We sell teaching equipment from a catalogue to schools and university labs. For the control course we need a line-following robot car that steers with its front wheels, as a road car does.

1. It follows a 20 mm black line on a white floor, at 1 m/s on the straight, and more slowly through bends of 400 mm radius.
2. It reads the line at least 50 mm ahead of its own nose, and gives students a grey profile across the line, not just on or off.
3. It climbs the 10 degree ramps of our track set without touching them. It carries no load.
4. It fits our storage tray: 300 mm long, 210 mm wide and 200 mm high inside. It weighs 1.4 kg at most.
5. It runs 2 hours on a charge at an average draw of about 12 W. The supply is an 11.1 V lithium pack with a 5.5 x 2.1 mm charging socket, to suit the chargers that schools already have.
6. It survives running head-on into a wall at top speed with its steering still true.
7. Pupils will pick it up by whatever sticks out. That must not break it or shift the sensor's aim.
8. A teacher can change battery, wheels, controller and line sensor with hand tools and no soldering.
9. One switch cuts every drive.
10. It is used indoors, on dry floors, at 10 to 35 °C.
11. We expect to sell 2,000 a year. Parts and assembly should cost no more than 85 euros a car, so spend on tooling only where the numbers carry it.

**Design reasoning**

**What the track asks for**

I size everything at the 1.4 kg limit, which is 13.7 N. On the ramp the car needs 13.7 × sin 10° = 2.4 N, plus about 0.4 N of rolling drag. As a rough landing I take three times the weight on one wheel, 41 N. Lifting the car by its mast, an estimated 62 mm ahead of the centre of mass, gives 13.7 × 62 = 0.85 N m.

**Seeing the line early enough**

A row of reflective sensors under the nose is cheap, but it reads no further ahead than the nose and gives one value per sensor. A line camera of 128 pixels on a mast gives the grey profile.

The lens stands 152 mm above the floor and looks 40° forward of vertical. It meets the floor 58 mm ahead of the bumper and 152 mm ahead of the front axle. At 1 m/s that is 0.15 s, in which the servo, at 300°/s, can go from centre to its larger lock of 44°.

With a 56° lens the view is 2 × 198 × tan 28° = 211 mm wide, so the line covers about 12 pixels. In a 400 mm bend, with the rear axle running at 340 mm radius, the line lies 68 mm off centre and its far edge at about 83 mm. A lens at 100 mm, aimed at the same spot, would see 86 mm to each side, which leaves only 3 mm. The tray's height rules out a much taller mast.

**Two motors instead of a differential**

At a rear radius of 340 mm and a track of 156 mm, the outer wheel must run 418/262 = 1.6 times as fast as the inner. One motor would need a differential. Two like gear motors with encoders do it in firmware, which suits the course and saves a gear train.

Each wheel needs 2.8/2 × 0.033 = 0.046 N m on the ramp, and the motor is rated at 0.1. On 66 mm tyres, 366 rpm at 12 V gives 1.26 m/s.

The motors lie back to back with 9 mm between their rotor ends. Cans 5 mm longer would close that gap. The wheels overhang on the 6 mm gearbox shafts, with no outer bearing. Wear in the plain bush stays open: the motor's side-load rating has to cover a landing's 41 N, or an outer bearing must be added.

**Fitting the tray**

The battery lies crosswise between motors and servo, 56 mm along the car. Turned lengthwise, at 88 mm, it would add 32 mm with the same gaps for leads and take the car past 300 mm. Everything heavy sits on a 2 mm aluminium base 17 mm above the floor. A 3 mm acrylic deck on 30 mm posts carries mast and electronics.

**Steering that holds its geometry**

Each front wheel overhangs its kingpin by 28 mm, so a landing gives 41 × 28 = 1,150 N mm. A pivot held at one end would put that on an M3 core of about 1.34 mm³, or 860 MPa, and bend. A cross bar above the base therefore holds the upper kingpin. The two plates' middles are 26 mm apart, so each pin carries only 44 N sideways.

Turning both wheels on the spot takes at most 13.7/2 × 0.8 × 28 mm = 0.15 N m. At full left lock the link works on a 16 mm lever at the knuckle and 22 mm at the horn, so the servo gives 0.21 N m. It is rated at 0.34 and stalls at 1.03.

The steering arms splay outward, so the inner wheel turns 33° and the outer about 28°. True rolling would want about 41° inside. More splay would run the ball ends into the tyres, which are 2.5 mm away, so I accept some scrub in tight bends.

**Meeting the wall**

On a full pack's 12.6 V the car does up to 1.33 m/s and carries ½ × 1.4 × 1.33² = 1.2 J. A 20 mm thick foam bumper, 54 mm deep at its middle, is there to take it. A lip bent up from the base backs the foam and stands 6 mm ahead of the tie rod. I estimate a peak of 350 N. At the lip's top edge, 11 mm above the base's mid-plane, that gives 350 × 11 / 30.7 = 125 MPa, against a yield of about 190.

**Making 2,000 a year to a price**

A moulded chassis would need large tools. Base, cross bar, horn plate and camera bracket are laser-cut from 5052 aluminium, and the motor and servo brackets from mild steel. The deck is cut from acrylic, which needs no coating. Kingpin holes are reamed to 4.1 mm for 4 mm shoulders.

Tooling goes where shapes are complex or numbers high:
- One ABS rim and one rubber tyre serve all four wheels, 8,000 of each a year. The rim's mould has slides for the tyre's seat.
- The knuckles are moulded in glass-filled nylon, with brass inserts for the kingpins.
- The bumper is moulded foam with 1° of draft.

Axles, couplings, front hexagons and mast flanges are turned from bar. Motors, servo, battery, camera, display, radio, inertial sensor, converter, bearings and ball ends are bought.

**Power and leads**

A stalled motor draws 3 A, so each driver channel gives 2 A steady and 3.8 A peak. Both motors and the servo stalled draw about 7 A, which sets the fuse, still to be modelled. The pack gives 8 A. The servo has its own 5 V converter, so its surges stay off the logic supply.

The driver's logic socket has one way plugged, so the board can't go in turned round. Motor and camera ribbons plug in at both ends. The battery lead parts at a keyed plug, and its slack loops inboard under the deck, away from the left tyre.

**Building and servicing it**

Press nuts go into the base first, so the motor brackets screw on from below with no nut to hold. Then come servo, cross bar, posts, hubs, tie rod, bumper and motors. The deck follows with the mast, then carrier board and plug-in boards, then wheels. The battery slides in last from the left, between the wheels. Two hook-and-loop pads hold it, and a finger through a 20 mm hole in the base frees it.

**Check against the brief**

- Speed: met on paper at 11.1 V, with about 1.15 m/s. At 9.9 V it is about 1.02 m/s, too close on an estimated drag, so a measured run must set the low-voltage stop.
- Bends of 400 mm: met on paper. The tightest rear radius is 213 to 269 mm, depending on which front wheel sets it.
- Line read ahead of the nose: met as drawn, 58 mm against 50, with a 128-pixel grey profile. A bracket bent 1.6° short uses up the 8 mm, so bracket, mast and lens need tolerances to suit. The tilt is fixed, so it can't be reset for another track.
- Ramp: met. The bumper clears the slope by 3 mm as the front wheels reach it, which allows their tyres 1.8 mm of squash. The base clears the crest by 17 − 71 × tan 5° = 11 mm.
- Size: met, about 271 × 182 × 179 mm in 300 × 210 × 200, measured with the front wheels straight and over the motor ribbon that loops out behind the rear tyres. At full lock the front tyres reach about 201 mm across, which still fits the tray's 210.
- Mass: met by estimate, 1.2 kg of 1.4; to be weighed.
- Supply: met, an 11.1 V pack with the 5.5 x 2.1 mm socket.
- Running time: met on paper. 2.6 Ah × 11.1 V / 12 W = 2.4 h, so the stop may leave a sixth unused.
- Draw of 12 W: to be tested. Motors at rated load take 8.0 W and logic 1.7 W, which leaves 2.3 W for the servo.
- Wall: to be tested.
- Lifting: to be tested. The mast rod sees 40 MPa, but acrylic is brittle and the deck round the mast's foot needs a trial. Held level by the camera, its bracket sees 13.7 × 77 / 10.5 = 100 MPa of about 190; if a jerk shifts the aim, it needs thicker sheet.
- Exchange with hand tools: met. These parts are screwed, plugged or held by hook-and-loop pads.
- Switch: not shown. It is to cut every drive, but the switch and its circuit are not modelled yet and must be added, and there is no separate emergency stop.
- Indoor use: met for dry floors; nothing is sealed. The temperature range is to be tested.
- 2,000 a year: the processes suit it.
- Cost: not costed. Parts, tooling share and assembly must be priced against the 85 euros before release. Cut sheet, shared wheels, like motors and bought modules serve it.

Steering has no hard stops. Firmware must hold the servo within its range, ramp motor reversals and stop a blocked wheel.

design.py (build123d, millimetres) builds the pieces and their assembly, and ends with product, the parts list, where each made piece names the folder of its shop programs. Its other words: bodies: what moves as one, the first standing still; joins: how the copies of a body hold; joints: a tree, each at 0 in the pose drawn; loops: pins that close a linkage; couples: gears, screws, belts and cables; rolls: how it runs on the floor; cables: drawn only; order: each copy with the way it comes from, and how far; show: about six seconds of the product at work; along: threaded on before the wire is fixed; yearly: how many are made in a year; spec: the ratings, loads, sizes and flows of such a product; drives: what moves each axis; tools: tool points with their payload; unit: two parts of one bought reducer or screw. Part 1 of 3:

FILE: design.py
"""Line-following car: servo-steered front wheels, two driven rear wheels and a line camera on a mast.

x points to the tail, y to the car's right, z up; the origin lies on the floor under the rear axle.
"""

import math
from collections import namedtuple
from functools import cache

from build123d import *


# ---- Running gear
WHEELBASE = 142
TRACK = 156
TYRE_D = 66
TYRE_W = 26
AXLE_Z = TYRE_D / 2
FRONT_X = -WHEELBASE

# ---- Threads and their holes
M2, M3, M4 = 2, 3, 4
PITCH = {M2: 0.4, M3: 0.5, M4: 0.7}
M2_CLEAR, M3_CLOSE, M3_CLEAR = 2.2, 3.2, 3.4
NUT = {M3: (5.5, 2.4), M4: (7, 3.2)}  # ISO 4032: across flats, height
LOCK_NUT_H = {M3: 4, M4: 5}  # ISO 10511
WHEEL_NUT_FLANGE_D, WHEEL_NUT_FLANGE_T = 9, 0.8  # the M4 flanged lock nut of 1:10 model cars
WASHER = {M3: (3.2, 7, 0.5), M4: (4.3, 9, 0.8)}  # ISO 7089: bore, outside, thickness
PAN_HEAD = {M2: (4, 1.6), M3: (5.6, 2.4), M4: (8, 3.1)}  # ISO 7045: diameter, height
BUTTON_D, BUTTON_H, BUTTON_KEY = 5.7, 1.65, 2  # ISO 7380 M3
SET_SCREW_KEY = 1.5  # ISO 4026 M3
POST_AF = {M2: 3.5, M3: 5}
POST_STUD, LONG_STUD = 6, 8
POST_DEPTH = 6
PRESS_NUT_H, PRESS_NUT_COLLAR_D, PRESS_NUT_COLLAR_L = 3, 4.5, 0.9  # hexagon press nut M3
THREAD_INSERT_D, THREAD_INSERT_L = 4, 6  # heat-set insert M3

# ---- Tyre
TYRE_WALL = 2.6
TYRE_SHOULDER = 4
TREAD_DEPTH = 0.9
TREAD_PITCHES = 24
TREAD_GROOVE = 1.0
TREAD_SIPE = 0.7
TREAD_STEP = 2.8  # the middle blocks step sideways here
TREAD_BAND = 6.6  # and end here, where the shoulder blocks begin
INSERT_W = 15

# ---- Rim; heights are measured outward from the wheel's middle plane
RIM_D = 51
RIM_SEAT_D = 48
RIM_BORE_D = 44.6
RIM_LIP = 1.5
BEAD_W = 2.5
BEAD_RIB = 1.2
SPOKES = 10
SPOKE_W = 3.4
SPOKE_FACE = ((23, 12.6), (15, 10.4), (5.5, 4))  # radius and height, from the rim to the hub
SPOKE_BACK = ((23, 7.6), (15, 5.2), (8.6, -0.5))
HUB_FLOOR = 1  # floor of the hexagon socket
HUB_END = -4.5
HUB_FACE = SPOKE_FACE[-1][1]
WHEEL_HEX = 12  # the 12 mm wheel hexagon of 1:10 model cars
HEX_PLAY = 0.15
HUB_HOLE_D = 6.3
DRAFT = 1

# ---- Base plate
PLATE_T = 2
BASE_TOP = 19
BASE_Z = BASE_TOP - PLATE_T
BASE_HALF = 53.5
BASE_TAIL = 30
BASE_NOSE = -205
BASE_WAIST = 39
BASE_SPARE_HOLES = [(25, -47), (25, 47), (24, 25), (-84, -45), (-84, 45), (-115, -32), (-115, 32)]
SPARE_D = 2.6
FINGER_HOLE_D = 20  # a finger pushes the battery off its pads from below

# ---- Gear motor; z runs outward from the gearbox's face, y up from the shaft
MOTOR_FACE_Y = 55
GEARBOX_D, GEARBOX_L = 36.8, 22
SHAFT_OFFSET = 7
MOTOR_RATIO = 30
MOTOR_PCD = 31
MOTOR_THREAD_L = 4
BOSS_D, BOSS_H = 12, 6.5
SHAFT_D, SHAFT_OVER_FLAT, SHAFT_END, SHAFT_FLAT_L = 6, 5.4, 21, 12  # as on the 37 mm gear motors
SHAFT_PLAY = 0.02
CAN_D, CAN_L = 33, 18
END_CAP_L, END_CAP_NOSE = 2, 1
CAN_TAB_T, CAN_TAB_L, CAN_TAB_ARC = 0.6, 1.4, 40  # two tabs of the can hold the end cap
GEARBOX_SLEEVE, SEAM = 0.8, 0.3
FACE_POCKET_D, FACE_POCKET_DEPTH, FACE_LAND_D = 23, 1, 15
CASE_SCREW_D = 3.6  # heads of the screws that close gearbox and servo
ENCODER_D, ENCODER_T, ENCODER_TURN = 32, 1.2, -10
ENCODER_CHIPS = [(6, -11), (6, 11), (-5.5, 11.5)]
MAGNET_D, MAGNET_T, MAGNET_GAP = 16, 3.5, 2.3
ROTOR_SHAFT_D, PINION_D, PINION_L, ARMATURE_D = 2, 7, 5, 23  # the spur stages between pinion and output are left out
CAN_END = -GEARBOX_L - CAN_L
ENCODER_Z = CAN_END - END_CAP_L - END_CAP_NOSE - ENCODER_T
MOTOR_HOLES = [(MOTOR_PCD / 2 * math.cos(math.radians(a)), SHAFT_OFFSET + MOTOR_PCD / 2 * math.sin(math.radians(a))) for a in range(0, 360, 60)]

# ---- Motor bracket, with its foot under the base
BEND_R = 1.5
BRACKET_W = 39
BRACKET_FOOT = 33
BRACKET_Z = BASE_Z - PLATE_T
BRACKET_BOLTS = [(x, y) for y in (25.5, 46) for x in (-14, 14)]
BRACKET_SCREWS = [(x, s * y) for s in (-1, 1) for x, y in BRACKET_BOLTS]

# ---- Rear coupling
COUPLING_L = 17
COUPLING_BORE_L = 14.5
COUPLING_SCREW_AT = 7
SPIGOT_D, SPIGOT_L = 6, HUB_FACE - HUB_FLOOR - 0.2  # carries the wheel screw's thread through the hub
HEX_END_Y = TRACK / 2 + HUB_FLOOR
LEAD_IN = 0.3

# ---- Knuckle; measured from the kingpin at the axle's height
KINGPIN_Y = 50
KINGPINS = [(FRONT_X, s * KINGPIN_Y) for s in (-1, 1)]
KNUCKLE_POST_L = 24
KNUCKLE_POSTS = [(FRONT_X + dx, s * 33.5) for s in (-1, 1) for dx in (-5.5, 5.5)]
CROSS_BAR_Z = BASE_TOP + KNUCKLE_POST_L
KNUCKLE_PLAY = 0.2
KNUCKLE_UP = CROSS_BAR_Z - KNUCKLE_PLAY - AXLE_Z
KNUCKLE_DOWN = AXLE_Z - BASE_TOP - KNUCKLE_PLAY
KNUCKLE_IN, KNUCKLE_OUT = -8, 22
BARREL_D, BARREL_BORE_D, BARREL_WAIST_D = 14, 8, 6.4
KINGPIN_BOSS_D = 8
KINGPIN_D, KINGPIN_SHOULDER, KINGPIN_THREAD, KINGPIN_HEAD_D, KINGPIN_HEAD_H = 4, 2.5, 6, 7, 2
KINGPIN_HOLE = 4.1  # reamed
KINGPIN_MOUTH = KINGPIN_HOLE + 2 * LEAD_IN
ARM_T, ARM_BOSS_D, ARM_BOSS_UP = 4, 7, 4.5
LINK_EYE = (-21, 6)
TIE_EYE = (-27.5, 8)  # the arm splays outward, so that the inner wheel turns further
BEARING_BORE, BEARING_D, BEARING_W = 5, 10, 4  # MR105
BEARING_INNER_D, BEARING_OUTER_D, BEARING_BALL_D, BEARING_PLAY = 6.6, 8.4, 1.5, 0.03
SEAT_D, SEAT_RIBS, SEAT_RIB_D, SEAT_GRIP = 10.1, 6, 1.2, 0.15  # crush ribs centre the bearing; the axle's head and the hexagon keep it in

# ---- Stub axle and front hexagon
AXLE_HEAD_D, AXLE_HEAD_H = 6.5, 1.5
AXLE_D = BEARING_BORE - 0.03  # slides through both bearings by hand, so that no force passes through their balls
AXLE_SHANK_L, AXLE_THREAD_L = 36, 11
AXLE_RELIEF_D, AXLE_RELIEF_W = 3, 1.5
AXLE_Y = KINGPIN_Y + KNUCKLE_IN
FRONT_HEX_L = 6.6
HEX_COLLAR_D, HEX_COLLAR_L = 6.5, 0.8
HEX_BORE_D = 5.1
HEX_SLOT_W, HEX_SLOT_DEPTH = 2.2, 3
CROSS_PIN_D, CROSS_PIN_L = 2, 10  # ISO 2338
CROSS_PIN_HOLE = CROSS_PIN_D + 0.05  # the pin slides in; the wheel nut clamps the hexagon on it, and the rim's socket shuts it in
CROSS_PIN_Y = HEX_END_Y - FRONT_HEX_L + HEX_SLOT_DEPTH - CROSS_PIN_D / 2

# ---- Cross bar
BAR_HALF, BAR_WIDE_HALF = 7.5, 9.5
EAR_R = 5

# ---- Standard servo, on its side; z runs forward from the ears' underside
SERVO_AT = (-140.5, 10, BASE_TOP + 12)
SERVO_L, SERVO_W, SERVO_UP, SERVO_DOWN = 40.4, 20, 10, 26.7
SERVO_EARS, SERVO_EAR_T, SERVO_HOLE_D = 54.5, 2.5, 4.4
SERVO_HOLE_X, SERVO_HOLE_Y = 49.5, 10
SERVO_COLLAR_D, SERVO_COLLAR_H = 13, 1.6
SERVO_SLOT_W, SERVO_RIB_W, SERVO_RIB_H, SERVO_SCREW_INSET = 2.4, 1.2, 2.5, 2.8
SERVO_LEAD_Z = 4 - SERVO_DOWN
SPLINE_D, SPLINE_ROOT_D, SPLINE_TEETH, SPLINE_H = 5.9, 5.4, 25, 3.8
SPLINE_TOP = SERVO_UP + SERVO_COLLAR_H + SPLINE_H
SERVO_HOLES = [(-SERVO_AT[1] + sx * SERVO_HOLE_X / 2, sy * SERVO_HOLE_Y / 2) for sx in (-1, 1) for sy in (-1, 1)]
SERVO_BRACKET_W, SERVO_BRACKET_FOOT, SERVO_BRACKET_T, SERVO_BEND_R = 8, 15, 3, 2
SERVO_FOOT_HOLES = (5, 11.5)  # from the bend
SERVO_BEND_X = SERVO_AT[0] + SERVO_BRACKET_T + SERVO_BEND_R
SERVO_FOOT_SCREWS = [(SERVO_BEND_X + dx, s * SERVO_HOLE_X / 2) for s in (-1, 1) for dx in SERVO_FOOT_HOLES]

# ---- Horn and links
DISC_D, DISC_T, DISC_WEB, DISC_HUB_D, DISC_SOCKET, DISC_PCD = 20, 3, 1.5, 9, 3.3, 14
DISC_FACE = SPLINE_TOP + DISC_WEB
DISC_HOLES = [(DISC_PCD / 2 * math.cos(math.radians(a)), DISC_PCD / 2 * math.sin(math.radians(a))) for a in range(45, 360, 90)]
HORN_R, HORN_ROOT_R, HORN_TIP_R, HORN_LEAN, HORN_CENTRE_D = 22, 10.5, 4, 24, 6.4
STUD_COLLAR_AF, STUD_COLLAR_L, STUD_THREAD = 5, 3, 8  # the brass ball stud on the horn
BALL_D, BALL_W, BALL_NECK_D = 5.8, 6, 4.2
EYE_D, EYE_W, EYE_PLAY = 9, 3, 0.06
BALL_END_D, BALL_END_L, BALL_END_THREAD = 5.5, 28, 12
ROD_D, ROD_THREAD = 3, 14
LINK_ROD_L = 40  # the nylon ball ends grip its threads, both right-handed, so that turning it leaves the link's length as set
TIE_ROD_L = 80
STEER_RANGE = (-30, 44)  # full lock to the left and to the right; the firmware keeps the servo, which could turn 180, within it
INNER_LOCK, OUTER_LOCK = 34, 29  # of the front wheels in a bend
KINGPIN_RANGES = [(-OUTER_LOCK, INNER_LOCK), (-INNER_LOCK, OUTER_LOCK)]

# ---- Bumper, of firm closed-cell EVA, 0.1 g/cm3
BUMPER_T = 20
BUMPER_OUTLINE = [(-233, 0, 25), (-235.5, 13, 25), (-235.5, 39, 20), (-218, 79, 4), (-199, 79, 4), (-199, 40, 4), (-179, 37, 3)]
BUMPER_WINDOW = [(-220.5, 18.5, 1.5), (-206, 18.5, 1.5), (-212.5, 52, 1.5)]
BUMPER_HOLE, BUMPER_HOLE_D = (-211.5, 62), 3.6
BUMPER_BOLT = (-185, 30.5)
BUMPER_BOLTS = [(BUMPER_BOLT[0], s * BUMPER_BOLT[1]) for s in (-1, 1)]
BUMPER_RECESS_D, BUMPER_RECESS = 7.6, 2
BUMPER_SLEEVE_D = 5  # the bolt clamps this, not the foam
LIP_W, LIP_H, LIP_BEND_R = 46, 10, 2  # a lip of the base backs the foam and keeps a crash off the tie rod
LIP_WINDOW_L, LIP_GAP = 20, 3  # the lip is cut from under the foam
LIP_ROOT = BUMPER_OUTLINE[-1][0] + PLATE_T + LIP_BEND_R
LIP_PLACE = Pos(LIP_ROOT, 0) * Rot(0, 0, 180)

# ---- Battery
BATTERY_X = -64.5
BATTERY_L, BATTERY_W, BATTERY_H, BATTERY_R = 56, 88, 22, 2.5
TAPE_W, TAPE_T = 20, 2  # two square pads, which a finger parts with about 35 N
TAPE_PLACES = [(BATTERY_X, s * 25) for s in (-1, 1)]
BATTERY_WIRE_D = 1.8  # 0.75 mm2
XT30_W, XT30_H, XT30_L, XT30_IN, XT30_KEY = 10.2, 5.2, 16, 6, 1.5  # the keyed XT30 plug of the battery's lead
XT30_PIN_D, XT30_PITCH, XT30_PIN_OUT = 2, 5, 3.5
XT30_PINS = [(s * XT30_PITCH / 2, 0) for s in (-1, 1)]
CHARGE_SOCKET_D, CHARGE_PIN_D, CHARGE_DEPTH = 5.7, 2, 9  # for a 5.5 x 2.1 plug
BATTERY_LEAD_AT = (-BATTERY_L / 2, -35, 12)

# ---- Deck
DECK_T = 3
DECK_POST_L = 30
DECK_Z = BASE_TOP + DECK_POST_L
DECK_TOP = DECK_Z + DECK_T
DECK_OUTLINE = [(-25, 53.5, 5), (-76, 53.5, 30), (-100, 43.5, 40), (-137, 35.5, 9)]
DECK_FRONT_POSTS = [(-127, s * 32) for s in (-1, 1)]
DECK_SPARE_HOLES = [(-40, s * 38) for s in (-1, 1)]

# ---- Mast
MAST_X = -122
MAST_D, MAST_L = 6, 100
MAST_OVER_FLAT, MAST_FLAT_L = 5.5, 9  # a flat inside each hub, both to the right, aims the camera straight ahead
FLANGE_D, FLANGE_T, FLANGE_HUB_D, FLANGE_H, FLANGE_BORE, FLANGE_PCD = 22, 2, 10, 12, 6.1, 16  # the hub leaves each screw four threads
FLANGE_FLOOR, FLANGE_DRAIN_D = 2.5, 4  # the rod stops on the bore's floor
FLANGE_SCREW_Z = 8
FLANGE_SCREWS = {90: MAST_OVER_FLAT - MAST_D / 2, 270: MAST_D / 2}  # each screw's angle, and the radius at which it meets the rod
MAST_SCREW_L, MAST_SET_SCREW_L = 4, 3
MAST_TOP = DECK_TOP + MAST_L + 2 * FLANGE_FLOOR
LEAD_TAPE_L, LEAD_TAPE_T, LEAD_TAPE_ARC, LEAD_TAPE_ANGLE = 40, 0.7, 70, 126  # holds the camera's ribbon to the rod
FLANGE_HOLES = [(FLANGE_PCD / 2, 0), (0, FLANGE_PCD / 2), (-FLANGE_PCD / 2, 0), (0, -FLANGE_PCD / 2)]

# ---- Camera bracket and camera; on the sloping plate x runs up from the bend
CAMERA_PLATE_T = 1.5
CAMERA_TILT = 40
CAMERA_FOOT_R, CAMERA_FOOT_L, CAMERA_FOOT_HOLE = 14, 14.5, 7
CAMERA_PLATE_W, CAMERA_PLATE_L, CAMERA_NECK = 37, 30, 1.5
CAMERA_HOLES = [(25, s * 12) for s in (-1, 1)]
CAMERA_SLOT, CAMERA_SLOT_W = ((5.5, 14), (10.5, 9)), 3
CAMERA_POST_L = 6
CAMERA_BOARD_X, CAMERA_BOARD_L, CAMERA_BOARD_W, CAMERA_BOARD_T = 15.5, 26, 30, 1.2
CAMERA_FACE = -CAMERA_POST_L - CAMERA_BOARD_T
LENS_X, LENS_D, LENS_L, LENS_GLASS_D = 17.5, 14.5, 15, 7
LENS_FLUTES, LENS_FLUTE_D = 30, 0.8
LENS_HOLDER, LENS_HOLDER_H = 15, 5

# ---- Pin rows, 2.54 mm, and JST XH plugs, 2.5 mm
Row = namedtuple("Row", "x y count angle pitch", defaults=(0, 2.54))
PIN, PIN_HOLE, PIN_IN, PIN_TAIL, PIN_BAR = 0.64, 1, 6, 3, 2.5
SOCKET_H = 8.5
STACK = SOCKET_H + PIN_BAR
XH_PITCH, XH_H, XH_DEPTH, XH_MOUTH, XH_WALL, XH_PROUD, XH_KEY, XH_TAIL = 2.5, 6.1, 7, 9.2, 0.8, 2.5, 1.2, 3.4
CONTACT_GRIP = 0.02
WIRE_D, CAMERA_WIRE_D = 1.2, 0.9
SERVO_PLUG_L = 14
TERMINAL_PITCH, TERMINAL_FRONT, TERMINAL_BACK, TERMINAL_H, TERMINAL_HOLE, TERMINAL_WIRE_Z = 5, 4, 3.6, 10, 1.3, 3.4

# ---- Carrier board; places are measured from its middle
PCB_T = 1.6
BOARD_POST_L = 18
CARRIER_X, CARRIER_Z = -58, DECK_TOP + BOARD_POST_L
CARRIER_L, CARRIER_W, CARRIER_R = 60, 94, 3
CARRIER_HOLES = [(sx * 26, sy * 43) for sx in (-1, 1) for sy in (-1, 1)]
BOARD_FRONT_POSTS = [(CARRIER_X + x, y) for x, y in CARRIER_HOLES if x < 0]
BOARD_REAR_POSTS = [(CARRIER_X + x, y) for x, y in CARRIER_HOLES if x > 0]
CORE_AT, DRIVER_AT, IMU_AT, BUCK_AT = (5, -13), (-6, 36.5), (18, 22.7), (-7, 19.2)
TERMINAL_ROW = Row(-17.7, -42.3, 2, 0, TERMINAL_PITCH)
RADIO_ROW = Row(22, 37, 6)
SERVO_ROW = Row(-26, 35, 3, 90)
LEFT_MOTOR_ROW = Row(CARRIER_L / 2 - XH_MOUTH, -1.5, 6, 90, XH_PITCH)
RIGHT_MOTOR_ROW = Row(1, -1.5, 6, 90, XH_PITCH)  # on the underside, so far forward that its plug draws out ahead of the left socket's tails
CAMERA_ROW = Row(XH_MOUTH - CARRIER_L / 2, -19, 5, 270, XH_PITCH)

# ---- Core board; places are measured from its middle
CORE_L, CORE_W, CORE_R = 52, 50, 2
CORE_ROWS = [Row(0, s * 9 * 2.54, 16) for s in (-1, 1)]
CORE_HOLES = [(sx * 23, sy * 22) for sx in (-1, 1) for sy in (-1, 1)]
DISPLAY_AT = (-10.5, 5)
DISPLAY_HOLES = [(sx * 11.5, sy * 12) for sx in (-1, 1) for sy in (-1, 1)]
DISPLAY_POST = (DISPLAY_AT[0] + DISPLAY_HOLES[-1][0], DISPLAY_AT[1] + DISPLAY_HOLES[-1][1])
DISPLAY_GLASS = (-0.8, 0, 19, 26.7, 1.5)
DISPLAY_FLEX = (11, 0, 4.6, 12, 0.5)

# ---- Driver board; places are measured from its middle
DRIVER_L, DRIVER_W, DRIVER_R = 21, 20, 1
DRIVER_WAYS = [Row(0, s * 3 * 2.54, 8) for s in (-1, 1)]  # of its sockets: power, then logic
DRIVER_KEY_WAYS = 1  # the logic socket's front way is plugged and has no pin, so that the board can't go in turned round
DRIVER_PIN_ROWS = [row._replace(x=key * row.pitch / 2, count=row.count - key) for row, key in zip(DRIVER_WAYS, (0, DRIVER_KEY_WAYS))]

# ---- Plug-in modules: board size, pin rows, then chips and bright parts as x, y, length, width, height
Module = namedtuple("Module", "size rows chips bright holes", defaults=((),))
MODULE_T = 1.2
IMU = Module((23, 20.4), [Row(10, 0, 8, 90)], [(-3, 1, 4, 4, 1), (-7, 6.5, 3, 1.6, 1.1)],
             [(3, -5, 3.2, 1.6, 1.6), *[(x, y, 1.6, 0.8, 0.6) for x in (-8.5, 2, 5.5) for y in (-1.5, 1, 3.5)], (-5, -6, 0.8, 1.6, 0.6), (-2, -6, 0.8, 1.6, 0.6), (0, 7, 2, 1.2, 0.9)])
BUCK = Module((20, 11.4), [Row(-8.5, 0, 4, 90)], [(5.5, -3.2, 4.9, 3.9, 1.5), (-3.5, 2, 3, 3, 1.4)],
              [(5.5, 2.3, 6, 5.6, 3), (-4.5, -3, 1.2, 2, 1.2), (-1.5, -3, 1.2, 2, 1.2), (0.5, 2, 1.2, 2, 1.2)])
DISPLAY = Module((27, 28), [Row(-12, 0, 6, 90)], [], [], DISPLAY_HOLES)
RADIO = Module((15.5, 35), [], [(0, -1, 5, 5, 1), (-4.5, -14, 3, 1.6, 1.1), (3, -14, 2, 1.2, 0.9)],
               [(0, 15.5, 12, 1.6, 0.2), (-3.5, 6, 3.2, 2.5, 0.8), (1, 7.5, 1, 2, 0.6), *[(s * 6.3, y * 1.5, 1.4, 0.8, 0.5) for s in (-1, 1) for y in range(-6, 7)]])

UP = (Align.CENTER, Align.CENTER, Align.MIN)
DOWN = (Align.CENTER, Align.CENTER, Align.MAX)
AHEAD = (Align.MIN, Align.CENTER)
BEHIND = (Align.MAX, Align.CENTER)


# ======================================================================== sketches and features that recur

def rounded_polygon(corners):
    """A polygon from (x, y, corner radius)."""
    points = [c[:2] for c in corners]
    area = sum(a[0] * b[1] - b[0] * a[1] for a, b in zip(points, points[1:] + points[:1]))
    with BuildSketch() as sketch:
        Polygon(*(points if area > 0 else points[::-1]), align=None)
        for x, y, r in corners:
            if r:
                fillet(sketch.vertices().sort_by_distance((x, y, 0))[0], r)
    return sketch.sketch


def both_sides(half):
    """The corners of one side, followed by their mirror images."""
    return [*half, *[(x, -y, r) for x, y, r in reversed(half) if y]]


def hexagon(across_flats):
    with BuildSketch() as sketch:
        RegularPolygon(across_flats / 2, 6, major_radius=False)
    return sketch.sketch


def turned(*points):
    """A profile of (radius, height), ready to revolve about z."""
    with BuildSketch(Plane.XZ) as sketch:
        with BuildLine():
            Polyline(*points, close=True)
        make_face()
    return sketch.sketch


def hexagon_corners(across_flats, z0, z1):
    """The profile that breaks a hexagon's corners at both ends."""
    r, edge = across_flats / 2 - 0.1, across_flats * 0.1
    return turned((0, z0), (r, z0), (r + 2 * edge, z0 + edge), (r + 2 * edge, z1 - edge), (r, z1), (0, z1))


def flange_plane(thickness, angle, radius=BEND_R):
    """Underside of a flange that is bent up from x = 0."""
    a, r = math.radians(angle), radius + thickness
    return Plane(origin=(r * math.sin(a), 0, r * (1 - math.cos(a))), x_dir=(math.cos(a), 0, math.sin(a)), z_dir=(-math.sin(a), 0, math.cos(a)))


def bent_sheet(foot, flange, width, thickness, angle, radius=BEND_R):
    with BuildPart() as sheet:
        extrude(foot, amount=thickness)
        with BuildSketch(Plane.YZ):
            Rectangle(width, thickness, align=(Align.CENTER, Align.MIN))
        revolve(axis=Axis((0, 0, radius + thickness), (0, -1, 0)), revolution_arc=angle)
        extrude(flange_plane(thickness, angle, radius) * flange, amount=thickness)
    return sheet.part


def screw_head_marks(d=CASE_SCREW_D):
    """The ring round a sunk screw's head, and its cross."""
    with BuildSketch() as marks:
        Circle(d / 2 + SEAM)
        Circle(d / 2, mode=Mode.SUBTRACT)
        for angle in (0, 90):
            Rectangle(0.6 * d, 0.15 * d, rotation=angle)
    return marks.sketch


def pins_of(row):
    a = math.radians(row.angle)
    steps = [(k - (row.count - 1) / 2) * row.pitch for k in range(row.count)]
    return [(row.x + s * math.cos(a), row.y + s * math.sin(a)) for s in steps]


def shifted(row, by):
    return row._replace(x=row.x + by[0], y=row.y + by[1])


# ======================================================================== chassis

def base_outline():
    ear = [(FRONT_X + 9, BASE_WAIST, 4), (FRONT_X + EAR_R, KINGPIN_Y + EAR_R, EAR_R), (FRONT_X - EAR_R, KINGPIN_Y + EAR_R, EAR_R), (FRONT_X - 9, BASE_WAIST, 4)]
    half = [(BASE_TAIL, BASE_HALF, 4), (-75, BASE_HALF, 40), (-113, BASE_WAIST, 40), *ear, (BASE_NOSE, BASE_WAIST, 6)]
    with BuildSketch() as outline:
        add(rounded_polygon(both_sides(half)))
        with Locations(*BUMPER_BOLTS, *DECK_FRONT_POSTS, *BOARD_REAR_POSTS, *SERVO_FOOT_SCREWS):
            Circle(M3_CLEAR / 2, mode=Mode.SUBTRACT)
        with Locations(*KNUCKLE_POSTS):
            Circle(M3_CLOSE / 2, mode=Mode.SUBTRACT)  # close, to keep the upper and the lower kingpin in line
        with Locations(*BRACKET_SCREWS):
            Circle(PRESS_NUT_COLLAR_D / 2, mode=Mode.SUBTRACT)
        with Locations(*BASE_SPARE_HOLES):
            Circle(SPARE_D / 2, mode=Mode.SUBTRACT)
        with Locations((BATTERY_X, 0)):
            Circle(FINGER_HOLE_D / 2, mode=Mode.SUBTRACT)
        add(rounded_polygon(both_sides([(LIP_ROOT, LIP_W / 2 + LIP_GAP, 0), (LIP_ROOT - LIP_WINDOW_L, LIP_W / 2 + LIP_GAP, LIP_GAP / 2)])), mode=Mode.SUBTRACT)
        with Locations(*[(LIP_ROOT, s * (LIP_W + LIP_GAP) / 2) for s in (-1, 1)]):
            Circle(LIP_GAP / 2, mode=Mode.SUBTRACT)  # the bend's reliefs
    return outline.sketch


def base_lip():
    with BuildSketch() as lip:
        Rectangle(LIP_H - LIP_BEND_R, LIP_W, align=AHEAD)
        fillet(lip.vertices().group_by(Axis.X)[-1], 2)
    return lip.sketch


def make_base_plate():
    lip = bent_sheet(Rectangle(LIP_GAP, LIP_W, align=BEHIND), base_lip(), LIP_W, PLATE_T, 90, LIP_BEND_R)
    with BuildPart() as plate:
        extrude(base_outline(), amount=PLATE_T)
        with Locations(LIP_PLACE):
            add(lip)
        with Locations(*[Pos(x, y) * Rot(180, 0, 0) for x, y in KINGPINS]):
            CounterSinkHole(KINGPIN_HOLE / 2, KINGPIN_MOUTH / 2, PLATE_T, 90)
    return plate.part


def cross_bar_outline():
    post_y, tip = KNUCKLE_POSTS[-1][1], KINGPIN_Y + EAR_R
    rear = [(BAR_HALF, post_y - 6, 6), (BAR_WIDE_HALF, post_y, 8), (EAR_R - 0.5, tip, 4)]
    half = [*rear, *[(-x, y, r) for x, y, r in reversed(rear)]]
    with BuildSketch() as outline:
        add(rounded_polygon(both_sides(half)))
        with Locations(*[(x - FRONT_X, y) for x, y in KNUCKLE_POSTS]):
            Circle(M3_CLOSE / 2, mode=Mode.SUBTRACT)
    return outline.sketch


def make_cross_bar():
    with BuildPart() as bar:
        extrude(cross_bar_outline(), amount=PLATE_T)
        with Locations(*[(0, y, PLATE_T) for _, y in KINGPINS]):
            CounterSinkHole(KINGPIN_HOLE / 2, KINGPIN_MOUTH / 2, PLATE_T, 90)
    return bar.part


def deck_outline():
    with BuildSketch() as outline:
        add(rounded_polygon(both_sides(DECK_OUTLINE)))
        with Locations(*DECK_FRONT_POSTS, *BOARD_FRONT_POSTS, *BOARD_REAR_POSTS, *DECK_SPARE_HOLES, *[(MAST_X + x, y) for x, y in FLANGE_HOLES]):
            Circle(M3_CLEAR / 2, mode=Mode.SUBTRACT)
    return outline.sketch


def make_deck():
    with BuildPart() as deck:
        extrude(deck_outline(), amount=DECK_T)
    return deck.part


def motor_bracket_foot():
    with BuildSketch() as foot:
        Rectangle(BRACKET_FOOT, BRACKET_W, align=BEHIND)
        fillet(foot.vertices().group_by(Axis.X)[0], 3)
        with Locations(*[(y - BASE_HALF, x) for x, y in BRACKET_BOLTS]):
            Circle(M3_CLOSE / 2, mode=Mode.SUBTRACT)  # close, so that the screws in the base's fixed nuts set the toe
    return foot.sketch


def motor_bracket_web():
    shaft = AXLE_Z - BASE_Z - BEND_R
    with BuildSketch() as web:
        Rectangle(shaft + SHAFT_OFFSET, BRACKET_W, align=AHEAD)
        with Locations((shaft + SHAFT_OFFSET, 0)):
            Circle(BRACKET_W / 2)
        with Locations((shaft, 0)):
            Circle(BOSS_D / 2 + 0.25, mode=Mode.SUBTRACT)  # pilots the 37 mm gearbox by its boss
        with Locations(*[(shaft + up, across) for across, up in MOTOR_HOLES]):
            Circle(M3_CLEAR / 2, mode=Mode.SUBTRACT)
    return web.sketch


def make_motor_bracket():
    return bent_sheet(motor_bracket_foot(), motor_bracket_web(), BRACKET_W, PLATE_T, 90)


SERVO_WEB_HOLES = [SERVO_AT[2] + s * SERVO_HOLE_Y / 2 - BASE_TOP - SERVO_BRACKET_T - SERVO_BEND_R for s in (-1, 1)]  # from the bend


def servo_bracket_leg(length, holes):
    with BuildSketch() as leg:
        Rectangle(length, SERVO_BRACKET_W, align=AHEAD)
        fillet(leg.vertices().group_by(Axis.X)[-1], 1.5)
        for x in holes:
            with Locations((x, 0)):
                Circle(M3 / 2, mode=Mode.SUBTRACT)
    return leg.sketch


def servo_bracket_legs(tapped=True):
    foot = servo_bracket_leg(SERVO_BRACKET_FOOT, SERVO_FOOT_HOLES if tapped else ())
    web = servo_bracket_leg(SERVO_WEB_HOLES[-1] + SERVO_BRACKET_W / 2, SERVO_WEB_HOLES if tapped else ())
    return Rot(0, 0, 180) * foot, web


def make_servo_bracket():
    return bent_sheet(*servo_bracket_legs(), SERVO_BRACKET_W, SERVO_BRACKET_T, 90, SERVO_BEND_R)


def make_bumper():
    with BuildPart() as bumper:
        extrude(rounded_polygon(both_sides(BUMPER_OUTLINE)), amount=BUMPER_T, taper=DRAFT)
        for s in (-1, 1):
            window = rounded_polygon([(x, s * y, r) for x, y, r in BUMPER_WINDOW])
            extrude(Pos(0, 0, BUMPER_T) * window, amount=BUMPER_T, dir=(0, 0, -1), taper=DRAFT, mode=Mode.SUBTRACT)
            with Locations((BUMPER_HOLE[0], s * BUMPER_HOLE[1], BUMPER_T)):
                Hole(BUMPER_HOLE_D / 2)
            with Locations((BUMPER_BOLT[0], s * BUMPER_BOLT[1], BUMPER_T)):
                CounterBoreHole(BUMPER_SLEEVE_D / 2, BUMPER_RECESS_D / 2, BUMPER_RECESS)
    return bumper.part


# ======================================================================== wheels

def rim_outside():
    """Half the barrel's outside, from the bead rib's foot to the lip's edge."""
    seat, top, lip = RIM_SEAT_D / 2, RIM_D / 2, TYRE_W / 2 - RIM_LIP
    rib = lip - BEAD_W
    return [(seat, rib - BEAD_RIB - 0.2), (top, rib - BEAD_RIB), (top, rib - 0.2), (seat, rib), (seat, lip), (top, lip + 0.2), (top, TYRE_W / 2)]


def make_rim():
    half, bore, parting = TYRE_W / 2, RIM_BORE_D / 2, SPOKE_BACK[0][1]
    slope = math.tan(math.radians(DRAFT / 2))
    outside = rim_outside()
    with BuildPart() as rim:
        with BuildSketch(Plane.XZ):  # the dish, from which the spokes are left
            with BuildLine():
                ThreePointArc(*SPOKE_FACE)
                Polyline(SPOKE_FACE[-1], (0, HUB_FACE), (0, HUB_END), (SPOKE_BACK[-1][0] - 0.1, HUB_END), SPOKE_BACK[-1])
                ThreePointArc(*SPOKE_BACK)
                Line(SPOKE_BACK[0], SPOKE_FACE[0])
            make_face()
        revolve(axis=Axis.Z)
        hub, far, gap = SPOKE_BACK[-1][0] + 0.3, RIM_SEAT_D / 2 + 1, math.pi / SPOKES
        root = SPOKE_W / 2 / math.sin(gap)
        window = rounded_polygon([(x, s * (x - root) * math.tan(gap), r) for x, s, r in ((hub, -1, 0.5), (far, -1, 0), (far, 1, 0), (hub, 1, 0.5))])
        cutter = extrude(Pos(0, 0, SPOKE_BACK[-1][1] - 1) * window, amount=half + 2, taper=-DRAFT, mode=Mode.PRIVATE)
        with PolarLocations(0, SPOKES):
            add(cutter, mode=Mode.SUBTRACT)
        inside = [(bore + 0.6, half), (bore + 0.1, half - 0.5), (bore, parting), (bore + slope * (half + parting), -half)]
        revolve(turned(*[(r, -z) for r, z in reversed(outside)], *outside, *inside), axis=Axis.Z)
        extrude(Pos(0, 0, HUB_FLOOR) * hexagon(WHEEL_HEX + HEX_PLAY), amount=HUB_FLOOR - HUB_END, dir=(0, 0, -1), taper=-0.6 * DRAFT, mode=Mode.SUBTRACT)
        extrude(Pos(0, 0, HUB_END) * hexagon(WHEEL_HEX + HEX_PLAY + 2 * LEAD_IN), amount=2 * LEAD_IN, taper=30, mode=Mode.SUBTRACT)
        Cylinder(HUB_HOLE_D / 2, TYRE_W, mode=Mode.SUBTRACT)
    return rim.part


def tyre_section(depth=0):
    """The tyre's section, with its running face and shoulders `depth` under the tread."""
    r, half, seat, top = TYRE_D / 2, TYRE_W / 2, RIM_SEAT_D / 2, RIM_D / 2
    lip, wall = half - RIM_LIP, r - TYRE_SHOULDER
    run_out = [(wall - depth / 3, half - depth, 0), (wall - depth, half, 0)] if depth else []
    side = [(r - depth, half - depth, TYRE_SHOULDER - depth), *run_out, (top + 0.2, half, 0.5), (top + 0.2, lip + 0.2, 0), (top, lip + 0.2, 0), (seat, lip, 0),
            (seat, lip - BEAD_W + 0.1, 0), (top + 0.2, lip - BEAD_W + 0.1, 0), (top + 1.7, half - TYRE_WALL, 0), (r - TYRE_WALL, half - TYRE_WALL, 2)]
    return Plane.XZ * rounded_polygon(both_sides(side))


def tread_blocks():
    """One pitch of the tread as (around, across) corners: a stepped middle block with its sipe, and a forked block on each shoulder."""
    p, g, s = math.pi * TYRE_D / TREAD_PITCHES, TREAD_GROOVE / 2, TREAD_SIPE / 2
    step, band = TREAD_STEP, TREAD_BAND
    block = [(g - p, band - g), (g - p, step + g), (g - p / 2, step + g), (g - p / 2, g - step), (g, g - step), (g, g - band)]
    mid = (step + band) / 2
    sipe = [(-0.75 * p, mid - s), (-p / 4 - s, mid - s), (-p / 4 - s, -s), (p / 4 - s, -s), (p / 4 - s, -mid - s), (0.75 * p, -mid - s)]
    edge, fork = TYRE_W / 2 + 1, band + 2.2
    shoulder = [(g - p / 2, band + g), (p / 2 - g, band + g), (p / 2 - g, edge), (p / 6 + s, edge), (p / 6 + s, fork), (p / 6 - s, fork), (p / 6 - s, edge),
                (s - p / 6, edge), (s - p / 6, fork), (-p / 6 - s, fork), (-p / 6 - s, edge), (g - p / 2, edge)]
    opposite = lambda corners: [(-u, -v) for u, v in corners]
    return [(block + opposite(block), sipe + opposite(sipe)), (shoulder, None), (opposite(shoulder), None)]


@cache
def make_tyre():
    r = TYRE_D / 2
    flat = lambda corners: rounded_polygon([(r * math.sin(u / r), v, 0) for u, v in corners])
    with BuildPart() as pitch:
        for corners, sipe in tread_blocks():
            face = flat(corners) - flat(sipe) if sipe else flat(corners)
            extrude(Plane.YZ.offset(r - TYRE_SHOULDER - 2) * face, amount=TYRE_SHOULDER + 3)
        revolve(tyre_section(), axis=Axis.Z, mode=Mode.INTERSECT)
        revolve(tyre_section(TREAD_DEPTH), axis=Axis.Z, mode=Mode.SUBTRACT)
    with BuildPart() as tyre:
        revolve(tyre_section(TREAD_DEPTH), axis=Axis.Z)
        with PolarLocations(0, TREAD_PITCHES):
            add(pitch.part)
    return tyre.part


INSERT_D = TYRE_D - 2 * TYRE_WALL


def make_tyre_insert():
    with BuildPart() as insert:
        Cylinder(INSERT_D / 2, INSERT_W)
        Cylinder(RIM_SEAT_D / 2, INSERT_W, mode=Mode.SUBTRACT)
    return insert.part


def make_rear_coupling():
    bore, tap, spigot, end = SHAFT_D / 2, M4 / 2, SPIGOT_D / 2, COUPLING_L + SPIGOT_L
    with BuildPart() as coupling:
        extrude(hexagon(WHEEL_HEX), amount=COUPLING_L)
        revolve(hexagon_corners(WHEEL_HEX, 0, COUPLING_L), axis=Axis.Z, mode=Mode.INTERSECT)
        revolve(turned((0, COUPLING_L), (spigot, COUPLING_L), (spigot, end - LEAD_IN), (spigot - LEAD_IN, end), (0, end)), axis=Axis.Z)
        revolve(turned((0, 0), (bore + LEAD_IN, 0), (bore, LEAD_IN), (bore, COUPLING_BORE_L), (tap, COUPLING_BORE_L), (tap, end), (0, end)), axis=Axis.Z, mode=Mode.SUBTRACT)
        with Locations(Pos(0, 0, COUPLING_SCREW_AT) * Rot(-90, 0, 0)):
            Cylinder(M3 / 2, WHEEL_HEX, align=UP, mode=Mode.SUBTRACT)
    return coupling.part


def make_front_hexagon():
    with BuildPart() as hub:
        extrude(Pos(0, 0, HEX_COLLAR_L) * hexagon(WHEEL_HEX), amount=FRONT_HEX_L - HEX_COLLAR_L)
        revolve(hexagon_corners(WHEEL_HEX, -FRONT_HEX_L, FRONT_HEX_L), axis=Axis.Z, mode=Mode.INTERSECT)
        Cylinder(HEX_COLLAR_D / 2, HEX_COLLAR_L, align=UP)  # meets the bearing's inner ring only, and leaves the axle 0.4 of end play
        Cylinder(HEX_BORE_D / 2, FRONT_HEX_L, align=UP, mode=Mode.SUBTRACT)
        Box(2 * WHEEL_HEX, HEX_SLOT_W, HEX_SLOT_DEPTH, align=UP, mode=Mode.SUBTRACT)
    return hub.part


def stub_axle_profile():
    """Radius and height from the head's rim to the tip."""
    shank, end, neck = AXLE_D / 2, AXLE_SHANK_L + AXLE_THREAD_L, AXLE_SHANK_L + AXLE_RELIEF_W
    return [(AXLE_HEAD_D / 2, -AXLE_HEAD_H), (AXLE_HEAD_D / 2, 0), (shank, 0), (shank, AXLE_SHANK_L - LEAD_IN), (shank - LEAD_IN, AXLE_SHANK_L),
            (AXLE_RELIEF_D / 2, AXLE_SHANK_L), (AXLE_RELIEF_D / 2, neck), (M4 / 2, neck), (M4 / 2, end - 0.5), (M4 / 2 - 0.5, end)]


def make_stub_axle():
    profile = stub_axle_profile()
    with BuildPart() as axle:
        revolve(turned((0, profile[0][1]), *profile, (0, profile[-1][1])), axis=Axis.Z)
        with Locations(Pos(0, 0, CROSS_PIN_Y - AXLE_Y) * Rot(0, 90, 0)):
            Cylinder(CROSS_PIN_HOLE / 2, CROSS_PIN_L, mode=Mode.SUBTRACT)
    return axle.part


# ======================================================================== steering

def knuckle_bore(end):
    """The room in the barrel from the kingpin to one end: a drafted bore and a bearing's ribbed seat."""
    way, seat = math.copysign(1, end), SEAT_D / 2
    floor = end - way * BEARING_W
    profile = turned((0, 0), (BARREL_WAIST_D / 2, 0), (BARREL_BORE_D / 2, floor), (seat, floor), (seat, end - way * LEAD_IN), (seat + LEAD_IN, end), (0, end))
    with BuildPart() as room:
        revolve(Rot(-90, 0, 0) * profile, axis=Axis.Y)
        r, length = SEAT_RIB_D / 2, BEARING_W - LEAD_IN
        with BuildPart(mode=Mode.PRIVATE) as rib:
            with BuildSketch():
                RegularPolygon(r, 6)  # one corner meets the bearing
            extrude(amount=length - 2 * LEAD_IN)
            extrude(rib.faces().sort_by(Axis.Z)[-1], amount=2 * LEAD_IN, taper=25)
        with Locations(Pos(0, floor, 0) * Rot(-90 * way, 0, 0)):
            with PolarLocations((BEARING_D - SEAT_GRIP) / 2 + r, SEAT_RIBS, start_angle=180 / SEAT_RIBS):
                add(rib.part, mode=Mode.SUBTRACT)
    return room.part


def knuckle(hole_d=M3, left=False):
    with BuildPart() as part:
        with Locations(Pos(0, KNUCKLE_IN, 0) * Rot(-90, 0, 0)):
            Cylinder(BARREL_D / 2, KNUCKLE_OUT - KNUCKLE_IN, align=UP)
        for height in (KNUCKLE_UP, -KNUCKLE_DOWN):
            with BuildSketch():
                Circle(KINGPIN_BOSS_D / 2)
            extrude(amount=height, taper=DRAFT)
        fillet(part.edges().filter_by(GeomType.BSPLINE).filter_by(lambda e: e.length > KINGPIN_BOSS_D * 2), 1)
        for height in (ARM_T / 2, -ARM_T / 2):
            with BuildSketch():
                SlotCenterPoint((TIE_EYE[0] / 2, TIE_EYE[1] / 2), TIE_EYE, ARM_BOSS_D + 1)
            extrude(amount=height, taper=DRAFT)
        with BuildSketch(Plane.XY.offset(ARM_T / 2)):
            SlotCenterPoint(((LINK_EYE[0] + TIE_EYE[0]) / 2, (LINK_EYE[1] + TIE_EYE[1]) / 2), TIE_EYE, ARM_BOSS_D)
        extrude(amount=ARM_BOSS_UP - ARM_T / 2, taper=DRAFT)
        for end in (KNUCKLE_IN, KNUCKLE_OUT):
            add(knuckle_bore(end), mode=Mode.SUBTRACT)
        Cylinder(THREAD_INSERT_D / 2, KNUCKLE_UP, align=UP, mode=Mode.SUBTRACT)  # each kingpin's shoulder seats on a brass insert
        with Locations((0, 0, -KNUCKLE_DOWN)):
            Cylinder(THREAD_INSERT_D / 2, THREAD_INSERT_L + 1, align=UP, mode=Mode.SUBTRACT)
        with Locations(LINK_EYE, TIE_EYE):
            Cylinder(hole_d / 2, 3 * KNUCKLE_DOWN, mode=Mode.SUBTRACT)
        if left:
            mirror(about=Plane.XZ, mode=Mode.REPLACE)
    return part.part


def make_right_knuckle():
    return knuckle()


def make_left_knuckle():
    return knuckle(left=True)


def horn_plate_outline():
    root, lean = HORN_ROOT_R, math.asin((HORN_ROOT_R - HORN_TIP_R) / HORN_R)
    s, c = math.sin(lean), math.cos(lean)
    with BuildSketch() as outline:
        with BuildLine():
            ThreePointArc((root * s, root * c), (-root, 0), (root * s, -root * c))
            ThreePointArc((HORN_R + HORN_TIP_R * s, -HORN_TIP_R * c), (HORN_R + HORN_TIP_R, 0), (HORN_R + HORN_TIP_R * s, HORN_TIP_R * c))
            for side in (-1, 1):
                Line((root * s, side * root * c), (HORN_R + HORN_TIP_R * s, side * HORN_TIP_R * c))
        make_face()
        Circle(HORN_CENTRE_D / 2, mode=Mode.SUBTRACT)
        with Locations(*DISC_HOLES, (HORN_R, 0)):
            Circle(M3_CLEAR / 2, mode=Mode.SUBTRACT)
    return outline.sketch


def make_horn_plate():
    with BuildPart() as plate:
        extrude(horn_plate_outline(), amount=PLATE_T, dir=(0, 0, 1))
    return plate.part


def rod(diameter, length):
    with BuildPart() as part:
        Cylinder(diameter / 2, length, align=UP)
        chamfer(part.edges().filter_by(GeomType.CIRCLE), LEAD_IN)
    return part.part


def make_link_rod():
    return rod(ROD_D, LINK_ROD_L)


def make_tie_rod():
    return rod(ROD_D, TIE_ROD_L)


# ======================================================================== mast

def make_mast_rod():
    with BuildPart() as mast:
        add(rod(MAST_D, MAST_L))
        with Locations(*[(0, MAST_OVER_FLAT - MAST_D / 2, z) for z in (0, MAST_L)]):
            Box(MAST_D, MAST_D, 2 * MAST_FLAT_L, align=(Align.CENTER, Align.MIN, Align.CENTER), mode=Mode.SUBTRACT)
    return mast.part


def make_mast_flange():
    bore, hub, drain = FLANGE_BORE / 2, FLANGE_HUB_D / 2, FLANGE_DRAIN_D / 2
    with BuildPart() as flange:
        revolve(turned((drain, 0), (FLANGE_D / 2, 0), (FLANGE_D / 2, FLANGE_T), (hub, FLANGE_T), (hub, FLANGE_H - LEAD_IN), (hub - LEAD_IN, FLANGE_H),
                       (bore + LEAD_IN, FLANGE_H), (bore, FLANGE_H - LEAD_IN), (bore, FLANGE_FLOOR), (drain, FLANGE_FLOOR)), axis=Axis.Z)
        with Locations(*FLANGE_HOLES):
            Cylinder(M3_CLOSE / 2, FLANGE_T, align=UP, mode=Mode.SUBTRACT)
        with Locations(*[Pos(0, 0, FLANGE_SCREW_Z) * Rot(0, 0, a) * Rot(0, 90, 0) for a in FLANGE_SCREWS]):
            Cylinder(M3 / 2, FLANGE_HUB_D, align=UP, mode=Mode.SUBTRACT)
    return flange.part


def camera_bracket_foot():
    with BuildSketch() as foot:
        Rectangle(CAMERA_FOOT_L, 2 * CAMERA_FOOT_R, align=BEHIND)
        with Locations((-CAMERA_FOOT_L, 0)):
            Circle(CAMERA_FOOT_R)
            Circle(CAMERA_FOOT_HOLE / 2, mode=Mode.SUBTRACT)
            with Locations(*FLANGE_HOLES):
                Circle(M3_CLEAR / 2, mode=Mode.SUBTRACT)
    return foot.sketch


def camera_bracket_plate():
    half = [(0, CAMERA_FOOT_R, 0), (CAMERA_NECK, CAMERA_FOOT_R, 0.8), (CAMERA_NECK, CAMERA_PLATE_W / 2, 2), (CAMERA_PLATE_L, CAMERA_PLATE_W / 2, 2)]
    (x0, y0), (x1, y1) = CAMERA_SLOT
    with BuildSketch() as plate:
        add(rounded_polygon(both_sides(half)))
        with Locations(*CAMERA_HOLES):
            Circle(M3_CLEAR / 2, mode=Mode.SUBTRACT)
        for s in (-1, 1):
            SlotCenterPoint(((x0 + x1) / 2, s * (y0 + y1) / 2), (x1, s * y1), CAMERA_SLOT_W, mode=Mode.SUBTRACT)
    return plate.sketch


def make_camera_bracket():
    return bent_sheet(camera_bracket_foot(), camera_bracket_plate(), 2 * CAMERA_FOOT_R, CAMERA_PLATE_T, CAMERA_TILT)


# ======================================================================== circuit boards

CORE_SOCKET_ROWS = [shifted(row, CORE_AT) for row in CORE_ROWS]
DRIVER_ROWS = [shifted(row, DRIVER_AT) for row in DRIVER_WAYS]
IMU_ROW = shifted(IMU.rows[0], IMU_AT)
BUCK_ROW = shifted(BUCK.rows[0], BUCK_AT)
DISPLAY_ROW = shifted(DISPLAY.rows[0], DISPLAY_AT)


def make_carrier_board():
    rows = [*CORE_SOCKET_ROWS, *DRIVER_ROWS, IMU_ROW, BUCK_ROW, RADIO_ROW, SERVO_ROW, LEFT_MOTOR_ROW, RIGHT_MOTOR_ROW, CAMERA_ROW]
    with BuildPart() as board:
        with BuildSketch():
            RectangleRounded(CARRIER_L, CARRIER_W, CARRIER_R)
            with Locations(*CARRIER_HOLES):
                Circle(M3_CLOSE / 2, mode=Mode.SUBTRACT)
            with Locations(*[p for row in rows for p in pins_of(row)]):
                Circle(PIN_HOLE / 2, mode=Mode.SUBTRACT)
            with Locations(*pins_of(TERMINAL_ROW)):
                Circle(TERMINAL_HOLE / 2, mode=Mode.SUBTRACT)
        extrude(amount=PCB_T)
    return board.part

def make_core_board():
    with BuildPart() as board:
        with BuildSketch():
            RectangleRounded(CORE_L, CORE_W, CORE_R)
            with Locations(*CORE_HOLES, DISPLAY_POST):
                Circle(M2_CLEAR / 2, mode=Mode.SUBTRACT)
            with Locations(*[p for row in (*CORE_ROWS, DISPLAY_ROW) for p in pins_of(row)]):
                Circle(PIN_HOLE / 2, mode=Mode.SUBTRACT)
        extrude(amount=PCB_T)
    return board.part


def make_driver_board():
    with BuildPart() as board:
        with BuildSketch():
            RectangleRounded(DRIVER_L, DRIVER_W, DRIVER_R)
            with Locations(*[p for row in DRIVER_PIN_ROWS for p in pins_of(row)]):
                Circle(PIN_HOLE / 2, mode=Mode.SUBTRACT)
        extrude(amount=PCB_T)
    return board.part


# ======================================================================== bought: fasteners

def shank(d, length):
    tip = 0.12 * d
    return turned((0, 0), (d / 2, 0), (d / 2, tip - length), (d / 2 - tip, -length), (0, -length))


@cache
def make_button_screw(length):
    with BuildPart() as screw:
        with BuildSketch(Plane.XZ):
            with BuildLine():
                Polyline((1.25, BUTTON_H), (0, BUTTON_H), (0, 0), (BUTTON_D / 2, 0), (BUTTON_D / 2, 0.3))
                RadiusArc((BUTTON_D / 2, 0.3), (1.25, BUTTON_H), -3.2)
            make_face()
        revolve(axis=Axis.Z)
        revolve(shank(M3, length), axis=Axis.Z)
        extrude(Pos(0, 0, BUTTON_H) * hexagon(BUTTON_KEY), amount=-1.1, mode=Mode.SUBTRACT)
    return screw.part


@cache
def make_pan_screw(d, length):
    head_d, head_h = PAN_HEAD[d]
    with BuildPart() as screw:
        Cylinder(head_d / 2, head_h, align=UP)
        fillet(screw.edges().sort_by(Axis.Z)[-1], 0.55 * head_h)
        revolve(shank(d, length), axis=Axis.Z)
        with Locations((0, 0, head_h)):
            for angle in (0, 90):
                Box(d, 0.22 * d, 0.6 * head_h, rotation=(0, 0, angle), align=DOWN, mode=Mode.SUBTRACT)
    return screw.part


@cache
def make_set_screw(length):
    with BuildPart() as screw:
        revolve(shank(M3, length), axis=Axis.Z)
        extrude(hexagon(SET_SCREW_KEY), amount=-1.2, mode=Mode.SUBTRACT)
    return screw.part


def make_kingpin():
    with BuildPart() as pin:
        Cylinder(KINGPIN_D / 2, KINGPIN_SHOULDER, align=UP)
        with Locations((0, 0, KINGPIN_SHOULDER)):
            Cylinder(KINGPIN_HEAD_D / 2, KINGPIN_HEAD_H, align=UP)
        fillet(pin.edges().sort_by(Axis.Z)[-1], 0.8)
        revolve(shank(M3, KINGPIN_THREAD), axis=Axis.Z)
        extrude(Pos(0, 0, KINGPIN_SHOULDER + KINGPIN_HEAD_H) * hexagon(BUTTON_KEY), amount=-1.5, mode=Mode.SUBTRACT)
    return pin.part


@cache
def make_nut(d, lock=False):
    flats, height = NUT[d]
    with BuildPart() as nut:
        extrude(hexagon(flats), amount=height)
        revolve(hexagon_corners(flats, 0, height), axis=Axis.Z, mode=Mode.INTERSECT)
        if lock:
            Cylinder(0.47 * flats, LOCK_NUT_H[d], align=UP)
            fillet(nut.edges().sort_by(Axis.Z)[-1], 0.5)
        Hole(d / 2)
    return nut.part


def make_press_nut():
    flats = NUT[M3][0]
    with BuildPart() as nut:
        extrude(hexagon(flats), amount=PRESS_NUT_H)
        revolve(hexagon_corners(flats, -PRESS_NUT_H, PRESS_NUT_H), axis=Axis.Z, mode=Mode.INTERSECT)
        Cylinder(PRESS_NUT_COLLAR_D / 2, PRESS_NUT_COLLAR_L, align=DOWN)
        Hole(M3 / 2)
    return nut.part


def make_thread_insert():
    with BuildPart() as insert:
        Cylinder(THREAD_INSERT_D / 2, THREAD_INSERT_L, align=DOWN)
        Hole(M3 / 2)
    return insert.part


@cache
def make_wheel_nut():
    with BuildPart() as nut:
        Cylinder(WHEEL_NUT_FLANGE_D / 2, WHEEL_NUT_FLANGE_T, align=UP)
        with Locations((0, 0, WHEEL_NUT_FLANGE_T)):
            add(make_nut(M4, True))
        Hole(M4 / 2)
    return nut.part


@cache
def make_sleeve(bore, outside, length):
    with BuildPart() as sleeve:
        Cylinder(outside / 2, length, align=UP)
        Hole(bore / 2)
    return sleeve.part


def post_depth(length):
    return min(POST_DEPTH, length - 1)


@cache
def make_post(length, stud=0, d=M3):
    with BuildPart() as post:
        extrude(hexagon(POST_AF[d]), amount=length)
        revolve(hexagon_corners(POST_AF[d], 0, length), axis=Axis.Z, mode=Mode.INTERSECT)
        with Locations((0, 0, length)):
            Cylinder(d / 2, post_depth(length), align=DOWN, mode=Mode.SUBTRACT)
        if stud:
            revolve(shank(d, stud), axis=Axis.Z)
        else:
            Cylinder(d / 2, post_depth(length), align=UP, mode=Mode.SUBTRACT)
    return post.part


# ======================================================================== bought: drives and links

BEARING_TRACK_R = (BEARING_BORE + BEARING_D) / 4


def make_inner_ring():
    with BuildPart() as ring:
        Cylinder(BEARING_INNER_D / 2, BEARING_W, align=UP)
        Hole(BEARING_BORE / 2)
        with Locations((0, 0, BEARING_W / 2)):
            Torus(BEARING_TRACK_R, BEARING_BALL_D / 2)  # the row of balls
    return ring.part


def make_outer_ring():
    lip, land, shield = BEARING_INNER_D / 2 + 0.1, BEARING_OUTER_D / 2, 0.3
    half = [(BEARING_D / 2, 0), (land, 0), (land, shield), (lip, shield), (lip, 2 * shield), (land, 2 * shield)]
    with BuildPart() as ring:
        revolve(turned(*half, *[(r, BEARING_W - z) for r, z in reversed(half)]), axis=Axis.Z)
        with Locations((0, 0, BEARING_W / 2)):
            Torus(BEARING_TRACK_R, BEARING_BALL_D / 2 + BEARING_PLAY, mode=Mode.SUBTRACT)
    return ring.part


def make_gearbox():
    with BuildPart() as box:
        with Locations((0, SHAFT_OFFSET)):
            Cylinder(GEARBOX_D / 2, GEARBOX_L, align=DOWN)
        chamfer(box.edges().filter_by(GeomType.CIRCLE), 0.4)
        Cylinder(BOSS_D / 2, BOSS_H, align=UP)
        chamfer(box.edges().sort_by(Axis.Z)[-1], 1)
        with Locations((0, 0, BOSS_H)):
            Cylinder(SHAFT_D / 2 + SHAFT_PLAY, BOSS_H + GEARBOX_L - 1, align=DOWN, mode=Mode.SUBTRACT)  # sintered bush
        with Locations((0, SHAFT_OFFSET, -GEARBOX_L)):
            Cylinder(PINION_D / 2 + 0.2, PINION_L + 0.5, align=UP, mode=Mode.SUBTRACT)
        with Locations(*MOTOR_HOLES):
            Cylinder(M3 / 2, MOTOR_THREAD_L, align=DOWN, mode=Mode.SUBTRACT)
        with BuildSketch():  # the crescent pocket in the face
            with Locations((0, SHAFT_OFFSET)):
                Circle(FACE_POCKET_D / 2)
            Circle(FACE_LAND_D / 2, mode=Mode.SUBTRACT)
        extrude(amount=-FACE_POCKET_DEPTH, mode=Mode.SUBTRACT)
        with BuildSketch(Pos(0, SHAFT_OFFSET)):
            with PolarLocations(MOTOR_PCD / 2, 3, start_angle=90):
                add(screw_head_marks())
        extrude(amount=-2 * SEAM, mode=Mode.SUBTRACT)
        with BuildSketch(Pos(0, SHAFT_OFFSET, -GEARBOX_L)):  # the seam between sleeve and back plate
            Circle(GEARBOX_D / 2 - GEARBOX_SLEEVE)
            Circle(GEARBOX_D / 2 - GEARBOX_SLEEVE - SEAM, mode=Mode.SUBTRACT)
        extrude(amount=2 * SEAM, mode=Mode.SUBTRACT)
    return box.part


def make_motor_shaft():
    with BuildPart() as shaft:
        with Locations((0, 0, SHAFT_END)):
            Cylinder((SHAFT_D - SHAFT_PLAY) / 2, SHAFT_END + GEARBOX_L - 1.1, align=DOWN)
        chamfer(shaft.edges().sort_by(Axis.Z)[-1], LEAD_IN)
        with Locations((0, SHAFT_OVER_FLAT - SHAFT_D / 2, SHAFT_END - SHAFT_FLAT_L)):
            Box(SHAFT_D, SHAFT_D, SHAFT_FLAT_L, align=(Align.CENTER, Align.MIN, Align.MIN), mode=Mode.SUBTRACT)
    return shaft.part


def can_tabs():
    r = CAN_D / 2
    section = turned((r - CAN_TAB_T, CAN_END), (r, CAN_END), (r, CAN_END - CAN_TAB_L), (r - CAN_TAB_T, CAN_END - CAN_TAB_L))
    with BuildPart() as tabs:
        for angle in (0, 180):
            revolve(Rot(0, 0, angle - CAN_TAB_ARC / 2) * section, axis=Axis.Z, revolution_arc=CAN_TAB_ARC)
    return tabs.part


def make_motor_can():
    r, bush, room, front = CAN_D / 2, ROTOR_SHAFT_D / 2 + SHAFT_PLAY, ARMATURE_D / 2 + 0.5, -GEARBOX_L
    with BuildPart() as can:
        revolve(turned((bush, front), (r - 1, front), (r, front - 1), (r, CAN_END), (room, CAN_END), (room, front - 1.5), (bush, front - 1.5)), axis=Axis.Z)
        add(can_tabs())
    return can.part


def make_motor_end_cap():
    with BuildPart() as cap:
        with Locations((0, 0, CAN_END)):
            Cylinder(CAN_D / 2, END_CAP_L, align=DOWN)
            Cylinder(MAGNET_D / 2, END_CAP_L + END_CAP_NOSE, align=DOWN)
        Hole(ROTOR_SHAFT_D / 2 + SHAFT_PLAY, 2 * -ENCODER_Z)
        add(can_tabs(), mode=Mode.SUBTRACT)
    return cap.part


def make_motor_rotor():
    r, front, magnet = ROTOR_SHAFT_D / 2, -GEARBOX_L, ENCODER_Z - MAGNET_GAP
    with BuildPart() as rotor:
        revolve(turned((0, front + PINION_L), (PINION_D / 2, front + PINION_L), (PINION_D / 2, front + 0.2), (r, front + 0.2), (r, front - 2.5), (ARMATURE_D / 2, front - 2.5),
                       (ARMATURE_D / 2, CAN_END + 4), (3, CAN_END + 4), (3, CAN_END + 0.2), (r, CAN_END + 0.2), (r, magnet), (MAGNET_D / 2, magnet),
                       (MAGNET_D / 2, magnet - MAGNET_T), (r, magnet - MAGNET_T), (r, magnet - MAGNET_T - 0.5), (0, magnet - MAGNET_T - 0.5)), axis=Axis.Z)
    return rotor.part


def make_encoder_board():
    with BuildPart() as board:
        with Locations((0, 0, ENCODER_Z)):
            Cylinder(ENCODER_D / 2, ENCODER_T, align=UP)
            Cylinder(ROTOR_SHAFT_D, ENCODER_T, align=UP, mode=Mode.SUBTRACT)
    return board.part
